**Kick-off: remote-driven snow-plough robot**

The university's grounds staff clear footpaths by hand before morning classes. We want a wheeled robot with a snow blade, driven from a tablet over Wi-Fi by someone standing clear. We will build one machine this year. It will plough in winter and also be shown at indoor exhibitions, where it must not hurt floors or shins.

What it must do:
- Clear a strip at least 800 mm wide at every working blade angle.
- Turn the blade at least 20 degrees either way and hold it there.
- Push with 750 N, even with all of it on one end of the blade, for up to a minute at a time.
- Lift 20 kg at the tool, besides the tool itself.
- Drive at 0.9 m/s or more, and turn round on a 3 m wide path.
- Pass over slab edges 10 mm high while ploughing. With the tool raised, nothing but the wheels may hang lower than 60 mm.
- Work for an hour on a charge, from 24 V to suit our chargers, at about 1 kW continuous.

Limits:
- It must pass a 1.2 m gate and fit a storage bay 2.1 m long and 0.8 m high.
- It may weigh 170 kg at most, for the loading ramp.
- It works in wet snow and road salt, down to -10 °C.
- One stop button must halt all motion without relying on software. A raised tool must stay up if power fails.
- The blade must come off with hand tools in ten minutes, so that a bucket or brush can take its place.

Our own small fabrication workshop builds it. There is no money or time for moulds or dies, and one welder does all the joining. Students do the assembly, so the order of work must be plain and every worn part must be within reach.

## Design

**What the push does to the machine**

Two cases size most of the robot. The first is 750 N on one blade end. With a half-length of 505 mm that is 750 × 0.505 = 379 N·m trying to turn the blade. The second is uneven ground, where two wheels may carry the full 170 kg, or 834 N each, while the robot skids sideways.

**Turning round on a 3 m path**

Steered wheels need linkages and room to swing. Tracks pack with snow. I choose fixed wheels that steer by skidding, one motor to a side.

Four wheels or six? The end axles stand 714 mm apart either way. On dry asphalt (friction 0.8) four wheels resist a turn with 0.8 × 1,668 N × 0.357 m = 476 N·m. With six equally loaded wheels the middle pair hardly scrubs, and this falls by a third to 318 N·m. Over a 788 mm track and a 132.5 mm tyre radius, that is 53 N·m a side. The third axle also halves the gap in which the belly can ground. Six it is.

**Motors and chains**

Each side has a 24 V, 300 W wheelchair gearmotor with a spring brake. It gives 21 N·m rated at 135 rpm, and 55 peak. A 10:18 chain, less 4% for losses, makes that 36 N·m at 75 rpm, or 1.04 m/s, and 95 peak. A full push needs 750 × 0.1325 / 2 = 50 N·m a side. That is above the rating and well below the peak, so it is a short-time load, as the brief allows.

An 08B chain drives the middle axle, and two 06B chains pass the drive on. If one end wheel takes all 95 N·m, its chain sees 95 / 0.0229 = 4.1 kN, under half its 8.9 kN breaking load. The end axles slide 10 mm outward and the motor 13 mm upward to take up wear. The motor also drops 3 mm so that a new chain can be closed.

**Axles hung under the rails**

Each axle is a 20 mm C45 stub in two bought pillow blocks 128 mm apart. The wheel overhangs the outer one by 94 mm, which leaves 25 mm between tyre and axle seal for snow chains; 78 mm would leave only 9. In the second load case the moment there is 834 × 0.094 + 0.8 × 834 × 0.1325 = 167 N·m, or 212 MPa. Normalised C45 yields near 300 MPa; S235 would leave little. But the stress reverses as the axle turns, and peaks at the collar's sharp corner. Fatigue is still to be worked out, and may call for a radius there or a thicker axle.

The blocks bolt under folded S235 rails, 4 mm thick inside and 3 mm outside. Cross tubes of 25 × 2 mm lie on the rails and carry the decks, motors and batteries. For one machine, laser-cut, folded and sawn steel needs only a welding jig.

**A blade that yields to slab edges**

An electric screw actuator would hold the blade rigidly, and every slab edge would load it. An air cylinder fed on one side only can simply be vented, and slab edges then lift the blade by its two dished skids.

Downward the blade stops at ground level, where a 58 mm stop tube ends the cylinder's 42 mm stroke. So the tyres keep the blade's weight, and also the load with which a push presses it down. Together these put (136 + 85) / 0.088 = 2.5 kN on the stop; at 10 bar the cylinder bears 3.1 kN. When snow chains raise the robot, by 8 mm at most, the rubber is let down in its slots and the skids on their threads by as much, and both are set back when the chains come off. Screwing out the rod eye instead would tip the blade: at 23 degrees its leading end would stand 4 mm too low and take load off the tyres.

The cylinder has a 63 mm bore and a 20 mm rod. At 8 bar it pulls 2,803 mm² × 0.8 = 2,242 N. Less 10% for seals, on a lever of at least 88 mm, that gives 177 N·m. The 20 kg at the lip takes 82 N·m with the blade at ground level. With blade and carrier I estimate 167 N·m in all, which is a thin margin. A pilot-operated check valve on the cylinder keeps a raised blade up.

The 20 kg also tries to tip the robot, most of all when raised: 20 × 9.81 × 0.64 = 126 N·m about the front axle. The two batteries, 21 kg, therefore stand at the rear, where they alone give 163 N·m.

**Holding the angle**

Two 25 mm cylinders swing the raised blade with at least 25 N·m. Making them hold 379 N·m would need fifteen times the force. A sprung 12 mm pin does it instead, 95 mm ahead of the kingpin, in one of five slots at 0, 11.5 and 23 degrees. It carries 379 / 0.095 = 4.0 kN: 35 MPa in shear, 130 MPa in bending at its guide, and 55 MPa on the 6 mm plate. Air lifts the pin; without air it drops.

**Blade and edge**

The blade is 1,010 mm long, so it clears 1,010 × cos 23° = 930 mm and still passes the gate. Its frame is 25 mm square tube. A folded 4 mm S355 shoe takes the ground blows, and a 1.5 mm aluminium skin only turns the snow. An 8 mm EPDM strip scrapes, with 8 mm of adjustment for wear, while the steel lip rides 15 mm up. For exhibitions a foam tube is pushed over the lip, and printed PETG soles, 3 mm thick, over the skids. All come off for ploughing; the skids then pass 3 mm above the ground and touch only raised edges.

**Covers against melt water**

The panels are 1.5 mm 5052 aluminium at 4 kg/m²; even 1 mm steel would weigh nearly twice that. The hood turns up 14 mm under the upper cover, and the seams there have sealant and closed rivets. A belly pan shields the chains from below.

**Air, power and leads**

A 24 V compressor fills a 5 litre tank to 10 bar, laid flat to keep the body low. One lift uses about 1.1 litres of free air. The tank gives 7.5 litres between 10 and 8.5 bar, so about six lifts.

Two 12 V, 35 Ah sealed lead batteries feed a 100 A fuse, a switch, a contactor and a two-channel driver. The stop button lies in the contactor's coil circuit. It also cuts the current to the brakes and the dump valve, so the wheels lock and the air beyond that valve vents, except what the check valve holds in the lift cylinder, with no processor involved.

Power leads are 16 mm² and motor leads 6 mm². One loom runs forward to a plug-in strip. Hoses leave through grommets behind the front window, 8 mm to the lift and 4 mm to the swivel and lock. The swivel hoses hang in loops that stay slack at both stops. The control board sits in a printed PETG box, since one box does not justify a mould.

**Building and servicing it**

1. Weld and coat the frame, then set its rivet nuts.
2. Bolt up the axles, which are built on the bench.
3. Fit the air deck, motors, chains, electrics and batteries.
4. Close the sides, ends and belly; fit the wheels.
5. Pin on the carrier, lift cylinder, blade and swivel cylinders.
6. Close the hood and upper cover.

The blade comes off with the kingpin and two eye bolts, with the lock pin held up. Air would do that only with the drives live beside the fitter's hands. So the stop button is pressed first, and the lock cylinder is screwed up by six turns, started with a 30 mm spanner. That raises it 6 × 1.5 = 9 mm; the pin reaches 7.5 mm below the top of the swivel plate, so it comes free, and the thread holds it there. Once the next tool is on, the cylinder must be screwed down tight again, or the pin won't hold the angle.

**Check against the brief**

- Strip 800 mm: met, 930 mm at 23 degrees.
- Angle 20 degrees, held: met, 23 degrees.
- Push 750 N: at the blade's middle the motors have the torque, but their heat after a minute is to be tested. On a blade that floated freely, the push would press the skids down with 750 × 0.182 / 0.265 = 515 N, and blade and carrier would add (167 - 82) / 0.265 = 321 N by their weight. The tyres would lose both and need a grip of 750 / (1,481 - 836), about 1.2. The stop at ground level gives both loads back to them, which leaves 750 / (151 × 9.81) = 0.51. On snow that is missed with bare tyres, so snow chains come with the robot and must go on for ploughing. 0.51 is much to ask even of them: to be tested. On one end of a straight blade the push also turns the robot with 379 N·m. The drives alone would need 113 N·m on one side, above their 95 peak, so the tyres' side grip must help: to be tested, and doubtful on ice. On snow it is missed without chains too, as it needs no less grip than a push at the middle. If tests still fall short, what push on snow will the university accept?
- Lift 20 kg: to be tested, 167 of 177 N·m by estimate; if weighing shows more, a larger cylinder is needed.
- Speed: met, 1.04 m/s.
- Turning: met, about 2.55 m across the swept circle at worst.
- Slab edge 10 mm: met in height, with 15 mm under the lip and 19 mm up to the skids' rims; the rubber bends. In a full push, though, the edge must lift 836 N up the skid's slope: that force is to be worked out, and may need a flatter dish.
- Clearance 60 mm: met, 73 mm under the trailing skid with the blade up and fully turned; 76 mm under the belly.
- One hour: missed at a continuous 1 kW. That draws 42 A, and lead cells give only about 21 Ah at such a rate, so half an hour. A full hour needs a mean current below 21 A, and less still in frost, to be tested in real ploughing. For 1 kW, lithium iron phosphate batteries that give 42 Ah at -10 °C must replace the lead; charger, tray and tail weight are to be checked. Such cells must not be charged in frost, so the motors' braking current needs a resistor to go to.
- 24 V and 1 kW: met, about 1.0 kW at rated load; a full push briefly takes 1.3 kW. Do the chargers suit the M12 socket and its 7.5 A fuse?
- Size: met, at most 1.84 m long, 1.02 m wide and 0.64 m high.
- Mass: the pieces add up to about 151 kg without snow chains, which may add 19 kg at most; within 170, to be weighed with them on.
- Cold and salt: to be tested, above all freezing condensate, which an air dryer would cure.
- Stop and raised tool: met by the circuit for drives and lift, to be proved with the wheels off the ground. But a blade caught between slots can swing on until the pin drops: the swivel needs a brake.
- Tablet and Wi-Fi: board, aerial and camera are in; range and stopping on a lost signal are to be tested. The stop button is on the robot: must the driver have a wireless one too?
- Blade change: three fasteners and six turns of the lock cylinder; the ten minutes are to be tested. A bucket or brush needs the same plates and ears; neither is drawn yet.
- Worn parts: rubber, skids and tyres are reached from outside, the chains with covers off; to be tried by the students.
- Exhibition use: the foam guard covers the lip against shins, but the blade's ends and top edge are bare and need padding. With the blade down the steel skids would scratch floors, so their soles must be on, wiped free of grit, and the snow chains off; to be tried on the hall's floor.

These weak spots stay open:
- At 23 degrees the blade shifts 59 mm sideways. Its leading end stops 406 mm from the middle and the tyre reaches 438, so 32 mm of tread runs beside the cut. A blade 1,080 mm long would cure it.
- A full push presses the blade down with 750 × 0.182 = 136 N·m, so the driver must back off before lifting; a larger lift cylinder would change that.
- The blade has no trip hinge, so kerbs must be met slowly: a safe speed is to be worked out, or a hinge added.
- The stop at ground level keeps the blade from sinking into dips, so snow stays in them. Will the university allow that?
- What the rubber is let down for snow chains is lost to wear, so it must be renewed sooner. A strip 72 mm high, for use with chains, would give it back.

Not yet in the model that follows:
- Holding up its release: batteries, braking resistor, snow chains, swivel brake and blade padding.

design.py (build123d, millimetres) builds the pieces and their assembly, and ends with product, the parts list, where each made piece names the folder of its shop programs. Its other words: bodies: what moves as one, the first standing still; joins: how the copies of a body hold; joints: a tree, each at 0 in the pose drawn; stops: copies that meet at the end of a range; loops: pins that close a linkage; couples: gears, screws, belts and cables; rolls: how it runs on the floor; cables: drawn only; order: each copy with the way it comes from, and how far; show: about six seconds of the product at work; along: threaded on before the wire is fixed; yearly: how many are made in a year; spec: the ratings, loads, sizes and flows of such a product; drives: what moves each axis; tools: tool points with their payload. Part 1 of 4:

FILE: design.py
"""Six-wheeled snow-plough robot: skid steering by two gearmotors, blade lifted and swivelled by air."""

import math

from build123d import *


EX, EY, EZ = Vector(1, 0, 0), Vector(0, 1, 0), Vector(0, 0, 1)
SIDES = (-1, 1)  # left, right
CLEAR = {3: 3.4, 4: 4.5, 5: 5.5, 6: 6.6, 8: 9, 10: 11}  # clearance holes
PANEL_HOLE = {4: 5, 5: 6.5}  # wider, where a coated panel meets the welded frame
COARSE = {2.5: 0.45, 3: 0.5, 4: 0.7, 5: 0.8, 6: 1, 8: 1.25, 10: 1.5, 16: 2}  # thread pitches
LEAD_IN = 0.4  # chamfer at a bore's mouth
NUT_HOLE, NUT_THREAD, NUT_BEHIND, NUT_SINK = {5: 7, 6: 9}, {5: 5.5, 6: 6.5}, {5: 8, 6: 9.5}, 1  # countersunk rivet nuts, as set
G18, G14, G38 = 9.73, 13.16, 16.66  # pipe threads, major diameter


def both(*sizes):
    """Each size to the left and to the right of the middle."""
    return [side * size for side in SIDES for size in sizes]


def grid(x, y):
    return [(i, j) for i in both(x) for j in both(y)]


def polar(r, count, start=0):
    return [(r * math.cos(a), r * math.sin(a)) for a in (math.radians(start + 360 * k / count) for k in range(count))]


# Body: its front face is y = 0
BODY_W, BODY_L = 650, 1090
SKIRT_Z, HOOD_Z, ROOF_Z = 135, 490, 602
SKIN = 1.5  # panels, and their inside bend radius
EDGE = 22  # turned-down edge of hood and roof
SEAM = 0.5
COVER_PLAY = 0.5  # inside each skirt of hood and roof, 0.3 of it for four coats of powder; sawn end tubes set the frame's width
PAN_PLAY = 0.3  # inside each lip of the pan, for the powder; its ramps spring to suit the frame's length
TIER_Y, TIER_INSET = 505, 102
TIER_HALF = (BODY_L + SKIN - TIER_Y) / 2
TIER_MID, TIER_H = TIER_Y + TIER_HALF, ROOF_Z - HOOD_Z
TIER_FOOT, TIER_FOOT_W = 12, 636  # the front slope's foot lies on the hood
TIER_SKIRT_W, TIER_TAB = 600, 26
HOOD_END, UPSTAND_H, UPSTAND_X = TIER_Y + 30, 14, (320, 309)  # the hood runs on under the tier and turns up against melt water
REST_W, REST_S, REST_RIVET_S = 440, (20, 46), 34  # up the rear slope
RIVET_X, RIVET_Y, RIVET_HOLE = (-205, 0, 205), TIER_HALF - TIER_INSET - 12, 4.3
PANEL_Z0, PANEL_Z1 = SKIRT_Z + 3, HOOD_Z - 3.5
WINDOW_X, WINDOW_Z = 93, (190, 362)
LIP_Z = 160  # top of the belly pan's lip
PAN_Z, PAN_RAMP, PAN_WALL = 78, 74, 28
PAN_RIB_Y, PAN_RIB_X, PAN_RIB_FOOT, PAN_RIVET_X = 75, 312, 20, both(90, 270)  # before and behind the drive sprockets
PAN_RIB_NOTCHES = ((-236, -198, 98), (-135, 135, 125), (198, 236, 98))  # from, to, floor: the link chains run through the outer two

# Panel screws, M5 into rivet nuts
EDGE_SCREW_X, EDGE_SCREW_Z = both(142, 285), HOOD_Z - 11.5
FACE_SCREW_X, FACE_SCREW_Z = both(80, 265), 459
LIP_SCREW_X, LIP_SCREW_Z = both(110, 195, 285), 150
POST_SCREW_Z = (195, 300, 420)
HOOD_TOP_SCREW = (310, 458)
SIDE_SCREW_Y, SIDE_SCREW_Z = (45, 320, 680, 1045), 188  # M4, tapped into the rail
HITCH_SCREWS = [(x, 352) for x in (104, 160)]  # M4, tapped into the hitch plate
HOOD_SCREW_Y, ROOF_SCREW_Y = (60, 245, 430), (570, 760)
KNOB_Y = (975, 1048)  # the roof's last two: knobs on the right, screws on the left

# Wheels and chain drive
TYRE_R, TYRE_W, TYRE_X = 132.5, 88, 394  # 25 mm clear of the axle seals, for snow chains
LUGS, LUG_H, LUG_W = 12, 12, 13  # on each half of the tread
RIM_R, RIM_W, RIM_DISC = 50, 55, 3  # 4 inch rim
RIM_PILOT, RIM_BOLTS = 34, polar(28, 4, 45)
CHAIN_06B = dict(pitch=9.525, roller=6.35, inside=5.72, plate=1.4, high=8.26, tooth=5.3)  # ISO 606
CHAIN_08B = dict(pitch=12.7, roller=8.51, inside=7.75, plate=1.7, high=11.81, tooth=7.2)  # ISO 606
LINK_TEETH, LINK_LINKS = 15, 90  # axle to axle
MOTOR_TEETH, DRIVE_TEETH, DRIVE_LINKS, DRIVE_CENTRES = 10, 18, 42, 177.06  # motor to middle axle
AXLE_PITCH = (LINK_LINKS - LINK_TEETH) / 2 * CHAIN_06B["pitch"]
MID_Y, AXLE_Z = 500, TYRE_R
AXLE_Y = (MID_Y - AXLE_PITCH, MID_Y, MID_Y + AXLE_PITCH)
MOTOR_Z = AXLE_Z + DRIVE_CENTRES

# Along an axle, from the robot's middle outward
AXLE_D, AXLE_FIT, COLLAR_D, AXLE_THREAD = 20, 0.02, 25, 16  # h7 seats for UC204 inserts, sprockets and hub
BEARING_X = (172, 300)
BEARING_H, BEARING_BOLTS, BEARING_FOOT, RING_L, RING_SHORT = 33.3, 95, 14, 31, 12.7  # UCP204
AXLE_X0, COLLAR_X, HUB_X, AXLE_X1 = 151, BEARING_X[1] + RING_SHORT, 356, 428
HUB_L, HUB_FLANGE_D, HUB_FLANGE_T = 45, 78, 10
HUB_FACE = TYRE_X - RIM_DISC / 2 - HUB_X
FRONT_CHAIN_X, REAR_CHAIN_X, DRIVE_CHAIN_X = 209, 225, 251.5
KEY_W, KEY_DEPTH, KEYWAY_TOP = 6, 3.5, 12.8  # DIN 6885 A 6 x 6
SPROCKET_KEY_L, HUB_KEY_L = 25, 32
SPROCKET_KEY_X, HUB_KEY_X = (FRONT_CHAIN_X - 10, REAR_CHAIN_X + 10, DRIVE_CHAIN_X + 10), HUB_X + 22
LINK_HUB, DRIVE_HUB, MOTOR_HUB, SET_SCREW_Z = 34, 50, 26, 14
AXLE_HOLE, SEAL_D, SEAL_T = 30, 64, 2
TAKE_UP = 10  # each end axle slides outward in the rails: 2.8% of chain wear, and more than two links

# Frame
FRAME_X, FRAME_Y0, FRAME_Y1, FRAME_Z = BODY_W / 2 - 2 * SKIN - COVER_PLAY, SKIN, BODY_L - SKIN, HOOD_Z - SKIN
TUBE, WALL, BIG_TUBE, BIG_WALL, TUBE_R = 25, 2, 40, 2.5, 3
RAIL, RAIL_T, OUTER_RAIL_T, ANGLE, ANGLE_T, TOP_BAR_H = 40, 4, 3, 20, 3, 40
RAIL_Z = AXLE_Z + BEARING_H
BEARER_Z = RAIL_Z + RAIL
DECK_Z = BEARER_Z + TUBE
INNER_RAIL_X, INNER_RAIL_W = 146, 45
POST_X, POST_Y = FRAME_X - TUBE / 2, (FRAME_Y0 + TUBE / 2, FRAME_Y1 - TUBE / 2)
BRACKET_SPAN, BATTERY_Y, BATTERY_SPAN = 92, 935, 115
BEARER_Y = (145, MID_Y - BRACKET_SPAN, MID_Y + BRACKET_SPAN, BATTERY_Y - BATTERY_SPAN, BATTERY_Y + BATTERY_SPAN)
BEARER_X = (65, 160, 205, 290)  # every bearer's holes for M6 rivet nuts
HITCH_X, HITCH_T, HITCH_TOP = 175, 8, WINDOW_Z[1]
HITCH_WINDOWS = ((86, 300, 335), (45, 188, 236))  # half width, bottom, top
HOSE_PLATE_X, HOSE_PLATE_Z, HOSE_PLATE_SCREWS = 112, (176, 348), [(x, z) for x in both(103) for z in (200, 325)]
LIFT_HOSES, SWIVEL_HOSES, HOSE_HOLE = [(x, 318) for x in both(11)], [(x, 222) for x in both(22, 36)], 11
LOCK_HOSE = (29, 208)
GUSSET_L, GUSSET_H, GUSSET_T, PLATE = 66, 165, 4, 6

# Motor bracket
BRACKET_X, BRACKET_T, BRACKET_W, BRACKET_H, BRACKET_TOP = 232, 5, 92, 140, 120
BRACKET_BOLTS = [(x, y) for x in BEARER_X[1:3] for y in BEARER_Y[1:3]]
MOTOR_BOLTS, MOTOR_BOSS, MOTOR_SHAFT, TENSION = grid(35, 42), 30, 15, 13  # the motor slides up by more than two links
SLACKEN = 3  # and down, to close a new chain and give it its slack
CAN_UP, CAN_IN, CAN_D, CAN_END = 38, 42, 80, 250
MOTOR_KEY_W, MOTOR_KEY_DEPTH, MOTOR_KEY_Z = 5, 3, DRIVE_CHAIN_X + 9 - BRACKET_X + BRACKET_T

# Lift
PIVOT_Y, PIVOT_Z, PIN_D, PIN_FIT = -40, 213, 16, 0.08
LIFT_RANGE = (0, 25)  # 41 of the cylinder's 42 mm: its stroke ends at ground level, so that the tyres carry the blade's load
ARM_X, ARM_SLOPE, RUNNER_Z = 142, 55, 105
ARM_L = (PIVOT_Z - RUNNER_Z) / math.sin(math.radians(ARM_SLOPE))
KNEE_Y = PIVOT_Y - ARM_L * math.cos(math.radians(ARM_SLOPE))
SLOPE = Pos(0, PIVOT_Y, PIVOT_Z) * Rot(ARM_SLOPE, 0, 0)  # -y runs down the arms
CROSS_S, ARM_SCREW_S = 110, 82  # down the arms to the cross tube, and to the screws that close their vent holes
BUSH_OD, BUSH_L, BUSH_FLANGE = 22, 16, 3  # ISO 2795 bush 16 x 22 x 16
BUSH_PRESS = 0.05  # a bush's s7 outside, in a reamed H7 bore
CLEVIS_T, CLEVIS_GAP, CLEVIS_Z, CLEVIS_BEAD = 4, BIG_TUBE + 2 * BUSH_FLANGE + 1, (168, 248), 4
CLEVIS_HALF, CLEVIS_REACH = CLEVIS_GAP / 2 + CLEVIS_T, FRAME_Y0 - PIVOT_Y
YOKE_X, YOKE_FOOT_X, YOKE_TUBE, YOKE_HUB, YOKE_HUB_W = 62, 24, 20, 30, 26
PIVOT_PIN_L = ARM_X + CLEVIS_HALF - YOKE_X + YOKE_HUB_W / 2 + 2
PIN_HEAD_D, PIN_HEAD_T, CLIP_GROOVE, CLIP_T = 22, 4, 12, 1.3  # DIN 6799 12
CARRIER_PLATE_T, CARRIER_PLATE_X, CARRIER_PLATE_Y = 4, 138, (-295, -140)
CYLINDER_Y, TRUNNION_Z, ROD_PIN_Z = -128, 304, 161
LUG_GAP, LUG_R = 22, 16
ROD_PIN = (SLOPE.inverse() * Pos(0, CYLINDER_Y, ROD_PIN_Z)).position
ROD_PIN_GRIP = LUG_GAP + 2 * PLATE
CYL_L, CYL_CAP, CYL_CAP_L, CYL_BORE, CYL_STROKE, CYL_ROD = 221, 78, 28, 63, 42, 20  # ISO 15552, 63 x 42, longer by a 58 mm stop tube
CYL_SCREWS, CYL_COLLAR, CYL_WH, CYL_THREAD_L = grid(28.25, 28.25), 45, 37, 32
LIFT_EYE = dict(bore=16, ball=28.6, ball_w=21, head=42, wide=15, reach=64, neck=22, flats=22, deep=28, nut=8)  # ISO 8139, M16 x 1.5
TRUNNION_T, TRUNNION_X, TRUNNION_W, TRUNNION_PIN, TRUNNION_THREAD = 20, 48, 76, 12, 10
CAP_Z = TRUNNION_Z + TRUNNION_T / 2
LIFT_SET = 2  # bare thread behind the lock nut: screwing the eye along it sets both ends of the lift
LIFT_OUT = CAP_Z - ROD_PIN_Z - CYL_WH - LIFT_SET - LIFT_EYE["nut"] - LIFT_EYE["reach"]  # rod travel as drawn
SADDLE_H, SADDLE_FOOT, SADDLE_BOLT, SADDLE_BORE = 16, 10, 25, 18
SADDLE_X = TRUNNION_X + SEAM + BUSH_FLANGE + TRUNNION_T / 2
OUTRIGGER_X, OUTRIGGER_Z, OUTRIGGER_Y = 90, TRUNNION_Z - SADDLE_H, CYLINDER_Y - SADDLE_BOLT - 12

# Blade: x runs along it and -y forward, from the kingpin
KING_Y, SWIVEL, SWIVEL_MAX = -265, 23, 25
BLADE = Pos(0, KING_Y, 0) * Rot(0, 0, -SWIVEL)
BLADE_L, BLADE_FACE, BLADE_Z0, BLADE_Z1 = 1010, 150, 75, 350
BLADE_BACK = BLADE_FACE - SKIN - TUBE
STILE_X, RIB_X, STILE_TOP, RIB_TOP = (BLADE_L - TUBE) / 2, 123, 344, 346
RIB_SLOPE, RIB_CAP_T, RIB_DRAIN = 30, 2.5, 6
BLADE_BAR_Z = (200, 292)
BLADE_TOP_SCREW_Z, BLADE_END_SCREW_Z = 334, (125, 185)
SHOE_T, SHOE_R, LIP_ANGLE, SHOE_KNEE, LIP_L = 4, 8, 45, 147, 80
LIP = Pos(0, -SHOE_KNEE, BLADE_Z0) * Rot(LIP_ANGLE, 0, 0)  # the shoe's sloping face, -y down it
STRIP_START, STRIP_TOP_SCREW_S = 3, 18
STRIP_SCREW_X, STRIP_SCREW_S = (-STILE_X, -245, 0, 245, STILE_X), 62  # under the edge guard
GUARD_D, GUARD_BORE, GUARD_S, GUARD_SLIT = 54, 28, 66, 3.8
KING_D, KING_TUBE_D, KING_BORE, KING_FLANGE, KING_HEAD_D = 20, 32, 23, 1.5, 30
SWIVEL_PLATE_Z = (BLADE_Z0 - SHOE_T - PLATE, BLADE_BAR_Z[0] - PLATE)
SWIVEL_PLATE_X, SWIVEL_NOSE_R, SWIVEL_PLATE_REACH = 100, 26, 137
SHIM_D, SHIM_T = 28, 2  # DIN 988, in the fork and under the circlip: each is picked from 0 to 4 to suit the welded fork
KING_TUBE_Z = (SWIVEL_PLATE_Z[0] + PLATE + SHIM_T + SEAM + KING_FLANGE, SWIVEL_PLATE_Z[1] - KING_FLANGE)
KING_GRIP = SWIVEL_PLATE_Z[1] + PLATE - SWIVEL_PLATE_Z[0] + SHIM_T
KING_GROOVE, KING_CLIP_T = 19, 1.2  # DIN 471 20 x 1.2

# Wear edge and skids, under and behind the blade
# At lift 0 the rubber and the skids' soles lie on the ground, and the steel lip passes 15 above it; without soles the skids clear it by 3.
EDGE_BAR_H, EDGE_BAR_T, WEAR_T, WEAR_H, WEAR_TAKE_UP, WEAR_CLAMP_H, WEAR_CLAMP_T = 40, 4, 8, SWIVEL_PLATE_Z[0] - 1, 8, 25, 4
WEAR_SCREW_X, WEAR_SCREW_Z = [160 * k for k in range(-3, 4)], 44
SKID_X, SKID_Y, SKID_D, SKID_SOLE, SKID_RISE, SKID_T, SKID_STEM, SKID_H, SKID_THREAD_L = 260, -40, 120, 50, 16, 4, 20, 128, 65
SKID_ARM_W, SKID_ARM_T, SKID_EYE_R, SKID_NUT = 100, 8, 25, 10
SOLE_T, SOLE_WALL, SOLE_GRIP = 3, 2, 0.1  # for floors indoors
SKID_ARM_REACH = 145  # each arm lies across the sill's top, so that both upright walls of the tube carry it

# Angle lock: a spring drops a pin into one of five slots of the lower swivel plate, and air lifts it
# The whole push on a tip, 750 N x 0.505 m, is 4 kN on the pin: 35 MPa of shear, and 55 MPa on the slot's flank.
LOCK_R, LOCK_ANGLES = 95, [SWIVEL * k / 2 for k in range(-2, 3)]
LOCK_PIN, LOCK_PLAY, LOCK_SLOT_L, LOCK_STROKE, LOCK_THREAD, LOCK_PITCH, LOCK_HEAD_H, LOCK_BORE = 12, 0.6, 15, 10, 20, 1.5, 31, 22
LOCK_TUBE_D, LOCK_Z = 32, (SWIVEL_PLATE_Z[0] + PLATE + 2.5, 132)
LOCK_L = LOCK_Z[1] - LOCK_Z[0]
LOCK_TONGUE_X, LOCK_TONGUE_Y = (50, 20), LOCK_R + 22  # of the carrier plates: half width at root and tip, and reach

# Swivel cylinders, ISO 6432, 25 x 50
RAM_EYE = dict(bore=10, ball=19, ball_w=14, head=26, wide=10.5, reach=43, neck=15, flats=17, deep=20, nut=5)  # ISO 8139, M10 x 1.25
RAM_L, RAM_WF, RAM_STROKE, RAM_CAP_D, RAM_CAP_L, RAM_EYE_R, RAM_EYE_W = 126, 28, 50, 30, 17, 12, 16
RAM_PORTS = (RAM_EYE_R + RAM_CAP_L / 2, RAM_L - RAM_CAP_L / 2)
EAR_X, EAR_Y, EAR_W, EAR_T, EAR_Z = 225, -45, 24, 10, BLADE_BAR_Z[0] + TUBE
RAM_Z = EAR_Z + EAR_T + RAM_EYE["ball_w"] / 2
ANCHOR_X, ANCHOR_Y, ANCHOR_D = 17, KING_Y + 48, 20
ANCHOR_Z = (RUNNER_Z - BIG_TUBE / 2 - 10, RAM_Z - RAM_EYE_W / 2 - EAR_T)

# Lamps and camera
LAMP_X, LAMP_Y, LAMP_L, LAMP_H, LAMP_DEEP, LAMP_SCREW_X, LAMP_SCREW_Y = 247, 8, 156, 30, 27, 42, 28
BEACON_EARS, BEACON_BASE, BEACON_D, BEACON_H, BEACON_SCREWS = 128, 108, 100, 40, polar(42, 3, 90)
CAMERA_X, CAMERA_Z, CAMERA_SCREW_X, CAMERA_HOLE = -158, 445, 10, (-120, 438)
LEAD_HOLE, BOOT_L = 8, 7

# Rear panel, as x and z
SWITCH_AT, STOP_AT, SOCKET_AT, AERIAL_AT = (229, 410), (-229, 410), (140, 432), (-150, 432)
SWITCH_HOLE, SWITCH_SCREW, STOP_THREAD, SOCKET_THREAD, AERIAL_THREAD = 34, 28, 22, 16, 6.35
VENT_L, VENT_W, VENTS = 60, 5, [(x, z) for x in (-70, 0, 70) for z in (185, 197, 426, 438)]  # air comes in low, and heat and battery gas leave high

# Decks and what stands on them
DECK_T, TRAY_T, FOOT_T = 6, 2.5, 3
FLOOR_Z, BATTERY_Z = DECK_Z + DECK_T, DECK_Z + TRAY_T
DECK_X, DECK_Y1, TONGUE_X = 310, 391, 132
DECK_BOLTS = [(x, BEARER_Y[0]) for x in both(*BEARER_X[2:])] + [(x, y) for x in both(BEARER_X[0]) for y in BEARER_Y[1:3]]
TANK_X, TANK_Y, TANK_D, TANK_HALF, TANK_H, TANK_FEET, TANK_BOSS_X = 40, 300, 140, 185, 85, grid(100, 82), (-90, 0, 90)
COMPRESSOR_Y, COMPRESSOR_FEET, COMPRESSOR_FOOT, BUFFER_H, COMPRESSOR_PORT = MID_Y, grid(50, 55), 4.5, 20, (0, -70, 125)
VALVE_Y, SWIVEL_VALVE_X, LIFT_VALVE_X, VALVE_SCREWS, VALVE_T, VALVE_FACE = 152, -110, 68, ((-8, 9), (8, 9)), 18, 13.5
VALVE_OUTLETS, VALVE_EXHAUSTS, VALVE_COIL_X, VALVE_PLUG_Z = both(9.5), both(16), 70, 48
REGULATOR_AT, REGULATOR_HALF, REGULATOR_FEET = (215, 196), 20, ((-12, -28), (12, -28))
DUMP_L, DUMP_HALF, DUMP_GAUGE_Z, DUMP_PORT_Z, DUMP_PLUG = 46, 13, 26, (16, 35), (-26, -33, 26)  # exhaust, and outlet to the lock valve
LOCK_VALVE_AT, LOCK_VALVE_HALF, LOCK_VALVE_OUTLET, LOCK_VALVE_COIL_X, LOCK_VALVE_SCREWS = (20, 205), 22, 9, -35, [(-14, y) for y in both(5.5)]
STRIP_AT, STRIP_POLES, STRIP_PITCH, STRIP_HALF, STRIP_PLUG, STRIP_SCREWS = (-265, 270), 9, 8, 8, 6, ((0, -16), (0, 16))
LOOM_D, CLIP_REACH, CLIP_BAND, CLIP_LINER = 6.5, 13, 0.8, 1.5
CLIP_H = LOOM_D / 2 + CLIP_LINER + CLIP_BAND
LOOM_CLIPS = ((-BEARER_X[3], BEARER_Y[2], DECK_Z), (-BEARER_X[3], DECK_Y1 - 20, FLOOR_Z))  # they keep the loom off the left drive chain
BATTERY_L, BATTERY_W, BATTERY_H, BATTERY_POST, BATTERY_PLAY = 195, 130, 165, (45, 80), 1
TRAY_X, TRAY_H, STRAP_W, STRAP_T, PAD_T, PAD_SQUEEZE = BATTERY_W + BATTERY_PLAY, 30, 25, 3, 10, 3
END_PAD_T, END_PAD_SQUEEZE = 3, 1
BAY_X, BAY_W, BAY_L = (BEARER_X[1] + BEARER_X[3]) / 2, 172, 2 * BATTERY_SPAN + TUBE
BAY_BOLTS = grid(BEARER_X[3] - BAY_X, BATTERY_SPAN)
POWER_UNITS = {  # place on the power plate, and feet
    "driver": ((0, -62), grid(51, 30)),
    "contactor": ((-44, 20), ((-32, 0), (32, 0))),
    "fuse block": ((43, 20), ((0, -37), (0, 37))),
    "main fuse": ((0, 90), ((-43, 0), (43, 0))),
    "left breaker": ((-72, -62), ((0, -27), (0, 27))),
    "right breaker": ((72, -62), ((0, -27), (0, 27))),
    "resistor": ((-13, 60), ((-20, 0), (20, 0))),
    "diode": ((-63, 60), ((-17, 0), (17, 0))),
}
BREAKER_HALF, BREAKER_POLE, BYPASS_POLE, BYPASS_H = 20, 5, 7, 22
DRIVER_POLES = [11 * (k - 2.5) for k in range(6)]  # left motor twice, plus, minus, right motor twice
BOX_W, BOX_L, BOX_H, BOX_WALL, BOX_FEET, BOX_POSTS = 126, 160, 50, 2, grid(70, 50), grid(57, 74)
BOARD_W, BOARD_T, BOARD_Z, BOARD_HOLES, PLUG_Y = 104, 1.6, 10, grid(47, 30), 45
GROMMET_Z, GROMMET_HOLE = 38, 12
PLUGS = {  # the board's plugs and their grommets: x, and front or rear wall
    "loom": (-37, -1), "left brake": (-17, -1), "right brake": (0, -1), "supply": (17, -1), "coil": (34, -1),
    "stop": (0, 1), "beacon": (-34, 1), "driver": (-17, 1), "aerial": (34, 1),
}


# ---------------------------------------------------------------- features that many pieces share

def at(origin, z=EZ, x=None):
    """The place at origin whose own z axis points along z."""
    return Plane(origin, x_dir=x, z_dir=z).location


def block(x0, x1, y0, y1, z0, z1, r=0, mode=Mode.ADD):
    """A box between limits, its upright edges rounded by r."""
    with BuildSketch(Plane.XY.offset(z0)) as plan:
        with Locations(((x0 + x1) / 2, (y0 + y1) / 2)):
            RectangleRounded(abs(x1 - x0), abs(y1 - y0), r) if r else Rectangle(abs(x1 - x0), abs(y1 - y0))
    extrude(plan.sketch, amount=z1 - z0, mode=mode)


def boss(d, length, starts, way=EZ, mode=Mode.ADD):
    with Locations(*[at(start, way) for start in starts]):
        Cylinder(d / 2, length, align=(Align.CENTER, Align.CENTER, Align.MIN), mode=mode)


def drill(d, depth, starts, way=EZ):
    boss(d, depth, starts, way, Mode.SUBTRACT)


def ream(d, depth, start, way=EZ):
    """A through bore with a lead-in at each mouth."""
    drill(d, depth, [start], way)
    with Locations(at(start, way), at(Vector(start) + way * depth, -way)):
        Cone(d / 2 + LEAD_IN, d / 2, LEAD_IN, align=(Align.CENTER, Align.CENTER, Align.MIN), mode=Mode.SUBTRACT)


def nut_holes(d, wall, starts, way=EZ):
    """Countersunk holes for rivet nuts with the thread d."""
    r = NUT_HOLE[d] / 2
    drill(2 * r, wall, starts, way)
    with Locations(*[at(start, way) for start in starts]):
        Cone(r + NUT_SINK, r, NUT_SINK, align=(Align.CENTER, Align.CENTER, Align.MIN), mode=Mode.SUBTRACT)


def hexagon(flats, z0, z1, mode=Mode.ADD):
    with BuildSketch(Plane.XY.offset(z0)) as plan:
        RegularPolygon(flats / 2, 6, major_radius=False)
    extrude(plan.sketch, amount=z1 - z0, mode=mode)


def outline(plane, corners):
    """A closed outline; a corner (u, v, r) is rounded by r."""
    with BuildSketch() as shape:
        with BuildLine():
            Polyline(*[c[:2] for c in corners], close=True)
        make_face()
        for u, v, r in (c for c in corners if len(c) == 3):
            fillet(shape.vertices().sort_by_distance((u, v, 0))[0], r)
    return plane.from_local_coords(shape.sketch)


def turned(corners, mode=Mode.ADD):
    """Revolves a half section of (radius, z) corners about z."""
    revolve(outline(Plane.XZ, corners), axis=Axis.Z, mode=mode)


def folded(plane, line, t, r):
    """The section of a sheet that lies to the left of line, bent with the inside radius r."""
    ways = [(Vector(b) - Vector(a)).normalized() for a, b in zip(line, line[1:])]
    near, far = [], []
    for k, point in enumerate(line):
        a, b = ways[max(k - 1, 0)], ways[min(k, len(ways) - 1)]
        other = Vector(point) + EZ.cross(a + b) * t / (1 + a.dot(b))
        radii = [(), ()] if a == b else [(r + t,), (r,)] if a.cross(b).Z > 0 else [(r,), (r + t,)]
        near.append((*point, *radii[0]))
        far.append((other.X, other.Y, *radii[1]))
    return outline(plane, near + far[::-1])


def angle_section(x, wide, high, t):
    return outline(Plane.YZ.offset(x), [(0, 0), (wide, 0), (wide, t), (t, t), (t, high), (0, high)])


def tube_wall(size):
    return BIG_WALL if size == BIG_TUBE else WALL


def tube_section(plane, size):
    wall = tube_wall(size)
    with BuildSketch(plane) as section:
        RectangleRounded(size, size, TUBE_R)
        RectangleRounded(size - 2 * wall, size - 2 * wall, TUBE_R - wall, mode=Mode.SUBTRACT)
    return section.sketch


def cut_off(origin, outward):
    """A saw cut: takes away what lies beyond origin."""
    split(bisect_by=Plane(origin, z_dir=outward), keep=Keep.BOTTOM)


def slots(plane, length, width, centres, depth, turn=0):
    with BuildSketch(plane) as plan:
        with Locations(*centres):
            SlotOverall(length, width, rotation=turn)
    extrude(plan.sketch, amount=depth, mode=Mode.SUBTRACT)


def tangent(point, r, hand):
    """Where a line from point touches the circle of radius r about the origin."""
    spoke = Vector(point)
    return (spoke.normalized() * r).rotate(Axis.Z, hand * math.degrees(math.acos(r / spoke.length)))


def eye_plate(foot, r, t):
    """A plate that runs from the corners of its foot, left to right, to a round eye at the origin."""
    left, right = tangent(foot[0], r, -1), tangent(foot[-1], r, 1)
    with BuildSketch() as plan:
        with BuildLine():
            Polyline(left, *foot, right)
            ThreePointArc(right, (0, r), left)
        make_face()
    extrude(plan.sketch, amount=t, dir=EZ)


def moved(points, x, y):
    return [(u + x, v + y) for u, v in points]


# ---------------------------------------------------------------- frame: sawn and folded sections, MIG-welded

END_AXLE_Y = (AXLE_Y[0] - TAKE_UP / 2, AXLE_Y[2] + TAKE_UP / 2)  # the middles of their slots
RAIL_SLOT_Y = [y + dy for y in END_AXLE_Y for dy in both(BEARING_BOLTS / 2)]


def rail(y0, y1, wide, t, bolt, screws, hand):
    """A folded angle along x that carries three pillow blocks, bolt from its corner; hand -1 is its mirror image."""
    with BuildPart() as bar:
        extrude(folded(Plane.YZ.offset(y0), [(0, RAIL), (0, 0), (wide, 0)], t, t), amount=y1 - y0, dir=EX)
        drill(CLEAR[10], t, [(MID_Y + dy, bolt, 0) for dy in both(BEARING_BOLTS / 2)])
        slots(Plane.XY, CLEAR[10] + TAKE_UP, CLEAR[10], [(y, bolt) for y in RAIL_SLOT_Y], t)
        if screws:
            drill(4, t, [(y, 0, SIDE_SCREW_Z - RAIL_Z) for y in screws], EY)
        if hand < 0:
            mirror(about=Plane.YZ, mode=Mode.REPLACE)
    return bar.part


def make_outer_rail_left():
    return rail(FRAME_Y0 + TUBE, FRAME_Y1 - TUBE, RAIL, OUTER_RAIL_T, FRAME_X - BEARING_X[1], SIDE_SCREW_Y, -1)


def make_outer_rail_right():
    return rail(FRAME_Y0 + TUBE, FRAME_Y1 - TUBE, RAIL, OUTER_RAIL_T, FRAME_X - BEARING_X[1], SIDE_SCREW_Y, 1)


def make_inner_rail_left():
    return rail(FRAME_Y0 + HITCH_T, FRAME_Y1, INNER_RAIL_W, RAIL_T, BEARING_X[0] - INNER_RAIL_X, (), 1)


def make_inner_rail_right():
    return rail(FRAME_Y0 + HITCH_T, FRAME_Y1, INNER_RAIL_W, RAIL_T, BEARING_X[0] - INNER_RAIL_X, (), -1)


def make_end_tube():
    with BuildPart() as tube:
        extrude(tube_section(Plane.YZ, TUBE), amount=FRAME_X, both=True)
        nut_holes(5, WALL, [(x, -TUBE / 2, LIP_SCREW_Z - RAIL_Z + TUBE / 2) for x in LIP_SCREW_X], EY)
    return tube.part


def make_bearer():
    with BuildPart() as tube:
        extrude(tube_section(Plane.YZ, TUBE), amount=FRAME_X, both=True)
        nut_holes(6, WALL, [(x, 0, TUBE / 2) for x in both(*BEARER_X)], -EZ)
    return tube.part


def make_corner_post():
    with BuildPart() as tube:
        extrude(tube_section(Plane.XY, TUBE), amount=FRAME_Z - RAIL_Z)
        nut_holes(5, WALL, [(0, -TUBE / 2, z - RAIL_Z) for z in POST_SCREW_Z], EY)
    return tube.part


def top_rail(hand):
    with BuildPart() as bar:
        extrude(angle_section(FRAME_Y0 + TUBE, ANGLE, ANGLE, ANGLE_T), amount=FRAME_Y1 - FRAME_Y0 - 2 * TUBE, dir=EX)
        nut_holes(5, ANGLE_T, [(y, 0, FRAME_Z - z) for y, z in TOP_RAIL_SCREWS], EY)
        nut_holes(5, ANGLE_T, [(HOOD_TOP_SCREW[1], FRAME_X - HOOD_TOP_SCREW[0], 0)])
        if hand < 0:
            mirror(about=Plane.YZ, mode=Mode.REPLACE)
    return bar.part


def make_top_rail_left():
    return top_rail(1)


def make_top_rail_right():
    return top_rail(-1)


def top_bar(camera):
    with BuildPart() as bar:
        extrude(angle_section(0, ANGLE, TOP_BAR_H, ANGLE_T), amount=FRAME_X - TUBE, both=True)
        nut_holes(5, ANGLE_T, [(x, 0, FRAME_Z - EDGE_SCREW_Z) for x in EDGE_SCREW_X], EY)
        nut_holes(5, ANGLE_T, [(x, 0, FRAME_Z - FACE_SCREW_Z) for x in FACE_SCREW_X], EY)
        if camera:
            drill(CLEAR[4], ANGLE_T, [(x - CAMERA_X, 0, FRAME_Z - FACE_SCREW_Z) for x in both(CAMERA_SCREW_X)], EY)
    return bar.part


def make_front_top_bar():
    return top_bar(True)


def make_rear_top_bar():
    return top_bar(False)


def make_hood_bar():
    with BuildPart() as bar:
        extrude(angle_section(0, ANGLE, ANGLE, ANGLE_T), amount=FRAME_X - ANGLE, both=True)
    return bar.part


def make_hitch_plate():
    high = HITCH_TOP - RAIL_Z
    with BuildPart() as plate:
        extrude(outline(Plane.XY, [(-HITCH_X, 0), (HITCH_X, 0), (HITCH_X, high, 15), (-HITCH_X, high, 15)]), amount=HITCH_T, dir=EZ)
        for half, z0, z1 in HITCH_WINDOWS:
            block(-half, half, z0 - RAIL_Z, z1 - RAIL_Z, 0, HITCH_T, 6, Mode.SUBTRACT)
        drill(4, HITCH_T, [(x, z - RAIL_Z) for x, z in HITCH_SCREWS])
        drill(5, HITCH_T, [(x, z - RAIL_Z) for x, z in HOSE_PLATE_SCREWS])
    return plate.part


def make_hose_plate():  # it keeps snow and fingers out of the hitch plate's windows
    with BuildPart() as plate:
        block(-HOSE_PLATE_X, HOSE_PLATE_X, *HOSE_PLATE_Z, 0, SKIN, 5)
        drill(CLEAR[5], SKIN, HOSE_PLATE_SCREWS)
        drill(HOSE_HOLE, SKIN, LIFT_HOSES)
        drill(LEAD_HOLE, SKIN, [*SWIVEL_HOSES, LOCK_HOSE])
    return plate.part


def make_gusset():
    with BuildPart() as plate:
        extrude(outline(Plane.XY, [(0, 0), (GUSSET_L, 0), (GUSSET_L, RAIL), (12, GUSSET_H), (0, GUSSET_H)]), amount=GUSSET_T, dir=EZ)
    return plate.part


def outrigger(hand):
    with BuildPart() as bar:
        extrude(angle_section(OUTRIGGER_Y, RAIL, RAIL, RAIL_T), amount=FRAME_Y0 - OUTRIGGER_Y, dir=EX)
        cut_off((OUTRIGGER_Y, 0, 0), EZ - EX)
        drill(CLEAR[8], RAIL_T, [(CYLINDER_Y + y, OUTRIGGER_X - SADDLE_X, 0) for y in both(SADDLE_BOLT)])
        if hand < 0:
            mirror(about=Plane.YZ, mode=Mode.REPLACE)
    return bar.part


def make_outrigger_left():
    return outrigger(1)


def make_outrigger_right():
    return outrigger(-1)


# ---------------------------------------------------------------- panels: laser-cut and folded aluminium

FACE_SCREWS = [(x, FACE_SCREW_Z) for x in FACE_SCREW_X]
POST_SCREWS = [(x, z) for x in both(POST_X) for z in POST_SCREW_Z]
END_SCREWS = FACE_SCREWS + POST_SCREWS
EDGE_SCREWS = [(x, EDGE_SCREW_Z) for x in EDGE_SCREW_X]
LIP_SCREWS = [(x, LIP_SCREW_Z) for x in LIP_SCREW_X]
SIDE_SCREWS = [(y, SIDE_SCREW_Z) for y in SIDE_SCREW_Y]
TOP_RAIL_SCREWS = [(y, EDGE_SCREW_Z) for y in HOOD_SCREW_Y + ROOF_SCREW_Y + KNOB_Y]
HOOD_TOP_SCREWS = [(x, HOOD_TOP_SCREW[1]) for x in both(HOOD_TOP_SCREW[0])]
PAN_RIVETS = [(x, MID_Y + y) for x in PAN_RIVET_X for y in both(PAN_RIB_Y + PAN_RIB_FOOT / 2)]
PAN_LIP_Y = (-SKIN - PAN_PLAY, BODY_L + SKIN + PAN_PLAY)
CAMERA_SCREWS = [(CAMERA_X + x, FACE_SCREW_Z) for x in both(CAMERA_SCREW_X)]
SWITCH_SCREWS = [(SWITCH_AT[0] + x, SWITCH_AT[1]) for x in both(SWITCH_SCREW)]
LAMP_SCREWS = [(x + dx, LAMP_SCREW_Y) for x in both(LAMP_X) for dx in both(LAMP_SCREW_X)]


def end_panel_blank():
    block(-FRAME_X - SKIN, FRAME_X + SKIN, PANEL_Z0, PANEL_Z1, 0, SKIN, 2)
    drill(PANEL_HOLE[5], SKIN, END_SCREWS + EDGE_SCREWS + LIP_SCREWS)


def make_front_panel():
    with BuildPart() as panel:
        end_panel_blank()
        block(-WINDOW_X, WINDOW_X, *WINDOW_Z, 0, SKIN, 3, Mode.SUBTRACT)
        for x in both(ARM_X):  # round the clevises and their welds
            half = CLEVIS_HALF + CLEVIS_BEAD
            block(x - half, x + half, CLEVIS_Z[0] - CLEVIS_BEAD, CLEVIS_Z[1] + CLEVIS_BEAD, 0, SKIN, 3, Mode.SUBTRACT)
        drill(PANEL_HOLE[4], SKIN, CAMERA_SCREWS + HITCH_SCREWS)
        drill(LEAD_HOLE, SKIN, [CAMERA_HOLE])
    return panel.part


def make_rear_panel():
    with BuildPart() as panel:
        end_panel_blank()
        drill(SWITCH_HOLE, SKIN, [SWITCH_AT])
        drill(CLEAR[5], SKIN, SWITCH_SCREWS)
        drill(STOP_THREAD + 0.3, SKIN, [STOP_AT])  # IEC 60947-5-1, 22 mm
        drill(SOCKET_THREAD + 0.2, SKIN, [SOCKET_AT])  # M12 socket, M16 x 1.5 in the panel
        drill(AERIAL_THREAD + 0.25, SKIN, [AERIAL_AT])  # SMA bulkhead
        slots(Plane.XY, VENT_L, VENT_W, VENTS, SKIN)
    return panel.part


def make_side_panel():
    corners = [(FRAME_Y0, PANEL_Z1, 2), (FRAME_Y0, SKIRT_Z - 2), (PAN_RAMP, PAN_Z, 3), (BODY_L - PAN_RAMP, PAN_Z, 3), (FRAME_Y1, SKIRT_Z - 2), (FRAME_Y1, PANEL_Z1, 2)]
    with BuildPart() as panel:
        extrude(outline(Plane.XY, corners), amount=SKIN, dir=EZ)
        drill(PANEL_HOLE[4], SKIN, SIDE_SCREWS)
        drill(PANEL_HOLE[5], SKIN, TOP_RAIL_SCREWS)
        drill(AXLE_HOLE, SKIN, [(MID_Y, AXLE_Z)])
        slots(Plane.XY, AXLE_HOLE + TAKE_UP, AXLE_HOLE, [(y, AXLE_Z) for y in END_AXLE_Y], SKIN)
    return panel.part


def make_belly_pan():
    half, y0, y1 = FRAME_X - SEAM, PAN_RAMP + PAN_WALL, BODY_L - PAN_RAMP - PAN_WALL
    front, rear = PAN_LIP_Y
    along = [(front, LIP_Z), (front, SKIRT_Z), (PAN_RAMP, PAN_Z), (BODY_L - PAN_RAMP, PAN_Z), (rear, SKIRT_Z), (rear, LIP_Z)]
    across = [(-half, PAN_Z + PAN_WALL), (-half, PAN_Z), (half, PAN_Z), (half, PAN_Z + PAN_WALL)]
    with BuildPart() as pan:
        extrude(folded(Plane.YZ, along, SKIN, SKIN), amount=half, both=True)
        for side in SIDES:  # bend reliefs
            block(side * half, side * (half - 4 * SKIN), y0 - 2, y1 + 2, PAN_Z, PAN_Z + SKIN, mode=Mode.SUBTRACT)
        extrude(folded(Plane.XZ.offset(-y0), across, SKIN, SKIN), amount=y1 - y0, dir=EY)
        for y in (front, rear - SKIN):
            drill(PANEL_HOLE[5], SKIN, [(x, y, z) for x, z in LIP_SCREWS], EY)
        drill(RIVET_HOLE, SKIN, [(x, y, PAN_Z) for x, y in PAN_RIVETS])
        drill(8, SKIN, [(TANK_X, TANK_Y, PAN_Z), (0, BATTERY_Y, PAN_Z)])  # melt water drains here
    return pan.part


def make_pan_rib():  # it props the pan against all four rails, clear of the drive chains
    floor = PAN_Z + SKIN
    high = RAIL_Z - SEAM - floor
    with BuildPart() as rib:
        extrude(folded(Plane.YZ, [(0, high), (0, 0), (PAN_RIB_FOOT, 0)], SKIN, SKIN), amount=PAN_RIB_X, both=True)
        for x0, x1, z in PAN_RIB_NOTCHES:
            extrude(outline(Plane.XZ, [(x0, high), (x0, z - floor, 6), (x1, z - floor, 6), (x1, high)]), amount=SKIN, dir=EY, mode=Mode.SUBTRACT)
        drill(RIVET_HOLE, SKIN, [(x, PAN_RIB_FOOT / 2) for x in PAN_RIVET_X])
    return rib.part


def make_hood():
    half, end, (foot, top) = BODY_W / 2, HOOD_END - 2 * SKIN - SEAM, UPSTAND_X
    with BuildPart() as hood:
        extrude(folded(Plane.YZ, [(HOOD_END - SKIN, UPSTAND_H), (HOOD_END - SKIN, 0), (TIER_Y, 0)], SKIN, SKIN), amount=foot, both=True)
        for side in SIDES:  # the upstand's ends follow the roof's slopes
            corner = [(side * foot, 2 * SKIN), (side * top, UPSTAND_H), (side * foot, UPSTAND_H)]
            extrude(outline(Plane.XZ.offset(-HOOD_END), corner), amount=SKIN, dir=-EY, mode=Mode.SUBTRACT)
        extrude(folded(Plane.XZ.offset(-FRAME_Y0), [(half, -EDGE), (half, 0), (-half, 0), (-half, -EDGE)], SKIN, SKIN), amount=end - FRAME_Y0, dir=EY)
        extrude(folded(Plane.YZ, [(EDGE, 0), (-SKIN, 0), (-SKIN, -EDGE)], SKIN, SKIN), amount=half - 2 * SKIN, both=True)
        drill(PANEL_HOLE[5], SKIN, [(x, -SKIN, z - HOOD_Z) for x, z in EDGE_SCREWS], EY)
        for side in SIDES:
            drill(PANEL_HOLE[5], SKIN, [(side * half, y, EDGE_SCREW_Z - HOOD_Z) for y in HOOD_SCREW_Y], -EX * side)
        drill(PANEL_HOLE[5], SKIN, HOOD_TOP_SCREWS, -EZ)
        drill(CLEAR[5], SKIN, LAMP_SCREWS, -EZ)
        drill(LEAD_HOLE, SKIN, [(x, LAMP_SCREW_Y) for x in both(LAMP_X)], -EZ)
    return hood.part


TIER_SLANT = math.hypot(TIER_INSET, TIER_H)
TIER_SET_BACK = 2 * SKIN * math.tan(math.atan2(TIER_H, TIER_INSET) / 2)  # from a corner to where its bend starts
TIER_HIP = 2.5  # the slopes stop this short of the hips, and a bead of sealant fills each
TIER_SKIN_S = TIER_SLANT * SKIN / TIER_H  # up a slope for a rise of one sheet


def slope_plane(foot, along):
    """The outside of one slope, with y up it; foot is the middle of its lower edge."""
    up = EZ * TIER_H - foot.normalized() * TIER_INSET
    return Plane(foot, x_dir=along, z_dir=along.cross(up))


def tier_slope(plane, half, bottom=0, top=TIER_SLANT):
    """One sloping face of the upper tier, between its bends."""
    s0, s1 = bottom + TIER_SET_BACK, top - TIER_SET_BACK
    low, high = (slope_point(half - TIER_HIP, s)[0] for s in (s0, s1))
    extrude(outline(plane, [(-low, s0), (low, s0), (high, s1), (-high, s1)]), amount=SKIN, dir=-plane.z_dir)


def slope_point(half, s):
    """The point s up a slope whose foot is half from the tier's middle."""
    return half - TIER_INSET * s / TIER_SLANT, TIER_H * s / TIER_SLANT


END_SLOPE = slope_plane(EY * TIER_HALF, -EX)
REST_RIVETS = [END_SLOPE.from_local_coords((x, REST_RIVET_S)) for x in RIVET_X]


def make_roof():
    half, low, start = BODY_W / 2, TIER_HALF - TIER_HIP, HOOD_END - 2 * SKIN - TIER_MID  # its skirts start where the hood's end
    (x0, z0), (x1, z1) = slope_point(half, TIER_SET_BACK + SEAM), slope_point(half, TIER_SLANT - TIER_SET_BACK - SEAM)
    with BuildPart() as roof:
        extrude(folded(Plane.XZ, [(x1, z1), (half - TIER_INSET, TIER_H), (TIER_INSET - half, TIER_H), (-x1, z1)], SKIN, SKIN), amount=low - TIER_INSET, both=True)
        for side in SIDES:
            slope = slope_plane(EX * side * half, EY * side)
            tier_slope(slope, TIER_HALF)
            over_hood = [(-side * TIER_HALF, 0), (side * start, 0), (side * start, TIER_SET_BACK + 1), (-side * TIER_HALF, TIER_SET_BACK + 1)]
            extrude(outline(slope, over_hood), amount=SKIN, dir=-slope.z_dir, mode=Mode.SUBTRACT)
            skirt = [(side * half, -EDGE), (side * half, 0), (side * x0, z0)][::side]
            extrude(folded(Plane.XZ.offset(-start), skirt, SKIN, SKIN), amount=low - SKIN - start, dir=EY)
            drill(PANEL_HOLE[5], SKIN, [(side * half, y - TIER_MID, EDGE_SCREW_Z - HOOD_Z) for y in ROOF_SCREW_Y + KNOB_Y], -EX * side)
        drill(RIVET_HOLE, SKIN, [(x, y, TIER_H) for x in RIVET_X for y in both(RIVET_Y)], -EZ)
        drill(CLEAR[5], SKIN, [(x, y, TIER_H) for x, y in BEACON_SCREWS], -EZ)
        drill(LEAD_HOLE, SKIN, [(0, 0, TIER_H)], -EZ)
    return roof.part


def end_slope(bottom):
    """The front or rear slope, with its tab under the roof."""
    top = TIER_SLANT - TIER_SKIN_S
    knee = slope_point(TIER_HALF, top)
    tier_slope(END_SLOPE, BODY_W / 2, bottom, top)
    tab = [slope_point(TIER_HALF, top - TIER_SET_BACK - SEAM), knee, (knee[0] - TIER_TAB, knee[1])]
    extrude(folded(Plane.YZ, tab, SKIN, SKIN), amount=BODY_W / 2 - TIER_INSET - TIER_HIP, both=True)
    drill(RIVET_HOLE, SKIN, [(x, RIVET_Y, knee[1]) for x in RIVET_X], -EZ)


def make_tier_front():
    heel = slope_point(TIER_HALF, TIER_SKIN_S)
    with BuildPart() as front:
        end_slope(TIER_SKIN_S)
        foot = [(TIER_HALF + TIER_FOOT, SKIN), heel, slope_point(TIER_HALF, TIER_SKIN_S + TIER_SET_BACK + SEAM)]
        extrude(folded(Plane.YZ, foot, SKIN, SKIN), amount=TIER_FOOT_W / 2, both=True)
    return front.part


def make_tier_end():
    with BuildPart() as end:
        end_slope(0)
        skirt = [(TIER_HALF, -EDGE), (TIER_HALF, 0), slope_point(TIER_HALF, TIER_SET_BACK + SEAM)]
        extrude(folded(Plane.YZ, skirt, SKIN, SKIN), amount=TIER_SKIRT_W / 2, both=True)
        drill(PANEL_HOLE[5], SKIN, [(x, TIER_HALF, z - HOOD_Z) for x, z in EDGE_SCREWS], -EY)
        drill(RIVET_HOLE, SKIN, REST_RIVETS, -END_SLOPE.z_dir)
    return end.part


def make_tier_rest():  # it stands on the rear top bar, so that the tier's holes meet their nuts
    knee, top = (END_SLOPE.from_local_coords((0, s, -SKIN)) for s in REST_S)
    with BuildPart() as rest:
        extrude(folded(Plane.YZ, [(knee.Y, FRAME_Z - HOOD_Z), (knee.Y, knee.Z), (top.Y, top.Z)], SKIN, SKIN), amount=REST_W / 2, both=True)
        drill(RIVET_HOLE, 2 * SKIN, REST_RIVETS, -END_SLOPE.z_dir)
    return rest.part


def make_hip_seal():  # it rises from the tier's corner at the origin toward -x and -y
    way = Vector(-TIER_INSET, -TIER_INSET, TIER_H)
    plane, edges = Plane((0, 0, 0), z_dir=way), []
    for normal, along in ((Vector(TIER_H, 0, TIER_INSET), -EY), (Vector(0, TIER_H, TIER_INSET), -EX)):
        edges.append([tuple(plane.to_local_coords(along * TIER_HIP - normal.normalized() * depth))[:2] for depth in (0, SKIN)])
    with BuildPart() as bead:
        extrude(outline(plane, [(0, 0, 2), *edges[0], *edges[1][::-1]]), amount=way.length + TIER_HIP, dir=way)
        cut_off(EZ * 2 * SKIN, -EZ)
        cut_off(EZ * (TIER_H - SKIN), EZ)
    return bead.part


# ---------------------------------------------------------------- drive

def axle_section():
    """From each end to the collar: the bearing side, and the wheel side."""
    seat, collar, thread = (AXLE_D - AXLE_FIT) / 2, COLLAR_D / 2, AXLE_THREAD / 2
    z1, z2, z3, z4 = (x - AXLE_X0 for x in (COLLAR_X, HUB_X, HUB_X + HUB_L - 1, AXLE_X1))
    return ([(seat - 1, 0), (seat, 1), (seat, z1), (collar, z1)],
            [(thread - 1.5, z4), (thread, z4 - 1.5), (thread, z3), (seat - 1, z3), (seat, z3 - 1), (seat, z2), (collar, z2)])


def make_axle():
    inboard, outboard = axle_section()
    with BuildPart() as axle:
        turned([(0, 0), *inboard, *outboard[::-1], (0, AXLE_X1 - AXLE_X0)])
        floor = Plane.YZ.offset(AXLE_D / 2 - KEY_DEPTH)
        slots(floor, SPROCKET_KEY_L, KEY_W, [(0, x - AXLE_X0) for x in SPROCKET_KEY_X], KEY_W, 90)
        slots(floor, HUB_KEY_L, KEY_W, [(0, HUB_KEY_X - AXLE_X0)], KEY_W, 90)
    return axle.part


def hub_section():
    """From each end to the flange's rim: the inboard side, and the wheel side."""
    body, flange, back = RIM_PILOT / 2, HUB_FLANGE_D / 2, HUB_FACE - HUB_FLANGE_T
    return [(body - 1, 0), (body, 1), (body, back), (flange, back)], [(body - 1, HUB_L), (body, HUB_L - 1), (body, HUB_FACE), (flange, HUB_FACE)]


def make_hub():
    bore, (inboard, outboard) = AXLE_D / 2, hub_section()
    with BuildPart() as hub:
        turned([(bore, LEAD_IN), (bore + LEAD_IN, 0), *inboard, *outboard[::-1], (bore, HUB_L)])
        block(0, KEYWAY_TOP, -KEY_W / 2, KEY_W / 2, 0, HUB_L, mode=Mode.SUBTRACT)
        drill(8, HUB_FLANGE_T, [(x, y, HUB_FACE) for x, y in RIM_BOLTS], -EZ)
    return hub.part


def make_axle_seal():  # it turns and shifts with its axle, and covers the side panel's slot wherever the chain is set
    with BuildPart() as seal:
        boss(SEAL_D, SEAL_T, [(0, 0)])
        drill(COLLAR_D - 0.8, SEAL_T, [(0, 0)])  # stretched onto the collar
    return seal.part

def make_motor_bracket():
    half, rise, travel = BRACKET_SPAN + TUBE / 2, MOTOR_Z + (TENSION - SLACKEN) / 2 - DECK_Z, TENSION + SLACKEN
    face = Plane.YZ.offset(-BRACKET_T)
    with BuildPart() as bracket:
        extrude(folded(Plane.XZ, [(-BRACKET_W, 0), (0, 0), (0, BRACKET_H)], BRACKET_T, BRACKET_T), amount=half, both=True)
        for side in SIDES:
            extrude(outline(face, [(side * half, 30), (side * half, BRACKET_H), (side * BRACKET_TOP / 2, BRACKET_H)]), amount=BRACKET_T, dir=EX, mode=Mode.SUBTRACT)
        slots(face, CLEAR[8] + travel, CLEAR[8], [(y, rise + z) for z, y in MOTOR_BOLTS], BRACKET_T, 90)  # the motor slides up to tension its chain
        slots(face, MOTOR_BOSS + SEAM + travel, MOTOR_BOSS + SEAM, [(0, rise)], BRACKET_T, 90)
        drill(CLEAR[6], BRACKET_T, moved(BRACKET_BOLTS, -BRACKET_X, -MID_Y))
        block(14 - BRACKET_W, -26, -70, 70, 0, BRACKET_T, 12, Mode.SUBTRACT)
    return bracket.part


# ---------------------------------------------------------------- decks, battery holder and control box

VALVE_X = (SWIVEL_VALVE_X, LIFT_VALVE_X)
POWER_FEET = [foot for (x, y), feet in POWER_UNITS.values() for foot in moved(feet, x, y)]


def make_air_deck():
    y0, y1 = BEARER_Y[0] - TUBE / 2, BEARER_Y[2] + TUBE / 2
    right = [(DECK_X, y0, 5), (DECK_X, DECK_Y1, 5), (TONGUE_X, DECK_Y1, 3), (TONGUE_X, y1, 5)]
    with BuildPart() as deck:
        extrude(outline(Plane.XY, right + [(-x, y, r) for x, y, r in right[::-1]]), amount=DECK_T, dir=EZ)
        drill(CLEAR[6], DECK_T, DECK_BOLTS + moved(COMPRESSOR_FEET, 0, COMPRESSOR_Y))
        drill(6, DECK_T, moved(TANK_FEET, TANK_X, TANK_Y) + [LOOM_CLIPS[1][:2]])
        drill(4, DECK_T, moved(REGULATOR_FEET, *REGULATOR_AT))
        drill(3, DECK_T, [hole for x in VALVE_X for hole in moved(VALVE_SCREWS, x, VALVE_Y)] + moved(LOCK_VALVE_SCREWS, *LOCK_VALVE_AT))
        drill(2.5, DECK_T, moved(STRIP_SCREWS, *STRIP_AT))
        for x, half in ((-160, 70), (TANK_X, 70), (230, 60)):  # windows: the middle one clears the tank's drain valve
            block(x - half, x + half, TANK_Y - 70, TANK_Y + 70, 0, DECK_T, 15, Mode.SUBTRACT)
        block(-100, 100, COMPRESSOR_Y - 40, COMPRESSOR_Y + 40, 0, DECK_T, 15, Mode.SUBTRACT)
    return deck.part


def bay_plate(tapped):
    block(-BAY_W / 2, BAY_W / 2, -BAY_L / 2, BAY_L / 2, 0, DECK_T, 5)
    drill(CLEAR[6], DECK_T, BAY_BOLTS)
    drill(4, DECK_T, tapped)


def make_power_plate():
    with BuildPart() as plate:
        bay_plate(POWER_FEET)
    return plate.part


def make_control_plate():
    with BuildPart() as plate:
        bay_plate(BOX_FEET)
        block(-52, 52, -98, 98, 0, DECK_T, 15, Mode.SUBTRACT)
    return plate.part


def make_battery_tray():
    half = TRAY_X + TRAY_T
    with BuildPart() as tray:
        extrude(folded(Plane.XZ, [(-half, TRAY_H), (-half, 0), (half, 0), (half, TRAY_H)], TRAY_T, TRAY_T), amount=BAY_L / 2, both=True)
        drill(CLEAR[6], TRAY_T, grid(BEARER_X[0], BATTERY_SPAN))
        for x in both(BEARER_X[0]):
            block(x - 42, x + 42, -75, 75, 0, TRAY_T, 15, Mode.SUBTRACT)
    return tray.part


STRAP_LEG, STRAP_TOP = BATTERY_L / 2 + END_PAD_T - END_PAD_SQUEEZE, BATTERY_H + PAD_T - PAD_SQUEEZE


def make_battery_strap():
    leg, top = STRAP_LEG, STRAP_TOP
    with BuildPart() as strap:
        extrude(folded(Plane.YZ, [(-BAY_L / 2, 0), (-leg, 0), (-leg, top), (leg, top), (leg, 0), (BAY_L / 2, 0)], STRAP_T, STRAP_T), amount=STRAP_W / 2, both=True)
        drill(CLEAR[6], STRAP_T, [(0, y) for y in both(BATTERY_SPAN)])
    return strap.part


def make_foam_tape(length, t):  # inside the strap, squeezed by about a third
    with BuildPart() as pad:
        block(-STRAP_W / 2, STRAP_W / 2, -length / 2, length / 2, 0, t)
    return pad.part


def make_control_box():
    x, y = BOX_W / 2, BOX_L / 2
    with BuildPart() as box:
        block(-x, x, -y, y, 0, BOX_H, 6)
        for u, v in BOX_FEET:
            block(u - 8, u + 8, v - 8, v + 8, 0, FOOT_T, 1)
        block(BOX_WALL - x, x - BOX_WALL, BOX_WALL - y, y - BOX_WALL, BOX_WALL, BOX_H, 4, Mode.SUBTRACT)
        boss(9, BOX_H, BOX_POSTS)
        boss(8, BOARD_Z, BOARD_HOLES)
        drill(2.3, 10, [(u, v, BOX_H) for u, v in BOX_POSTS], -EZ)
        drill(2.3, 9, [(u, v, BOARD_Z) for u, v in BOARD_HOLES], -EZ)
        drill(CLEAR[4], FOOT_T, BOX_FEET)
        for u, wall in PLUGS.values():  # notches: each lead drops in with its plug and grommet on
            drill(GROMMET_HOLE, BOX_WALL, [(u, wall * y, GROMMET_Z)], -EY * wall)
            block(u - GROMMET_HOLE / 2, u + GROMMET_HOLE / 2, wall * y, wall * (y - BOX_WALL), GROMMET_Z, BOX_H, mode=Mode.SUBTRACT)
    return box.part
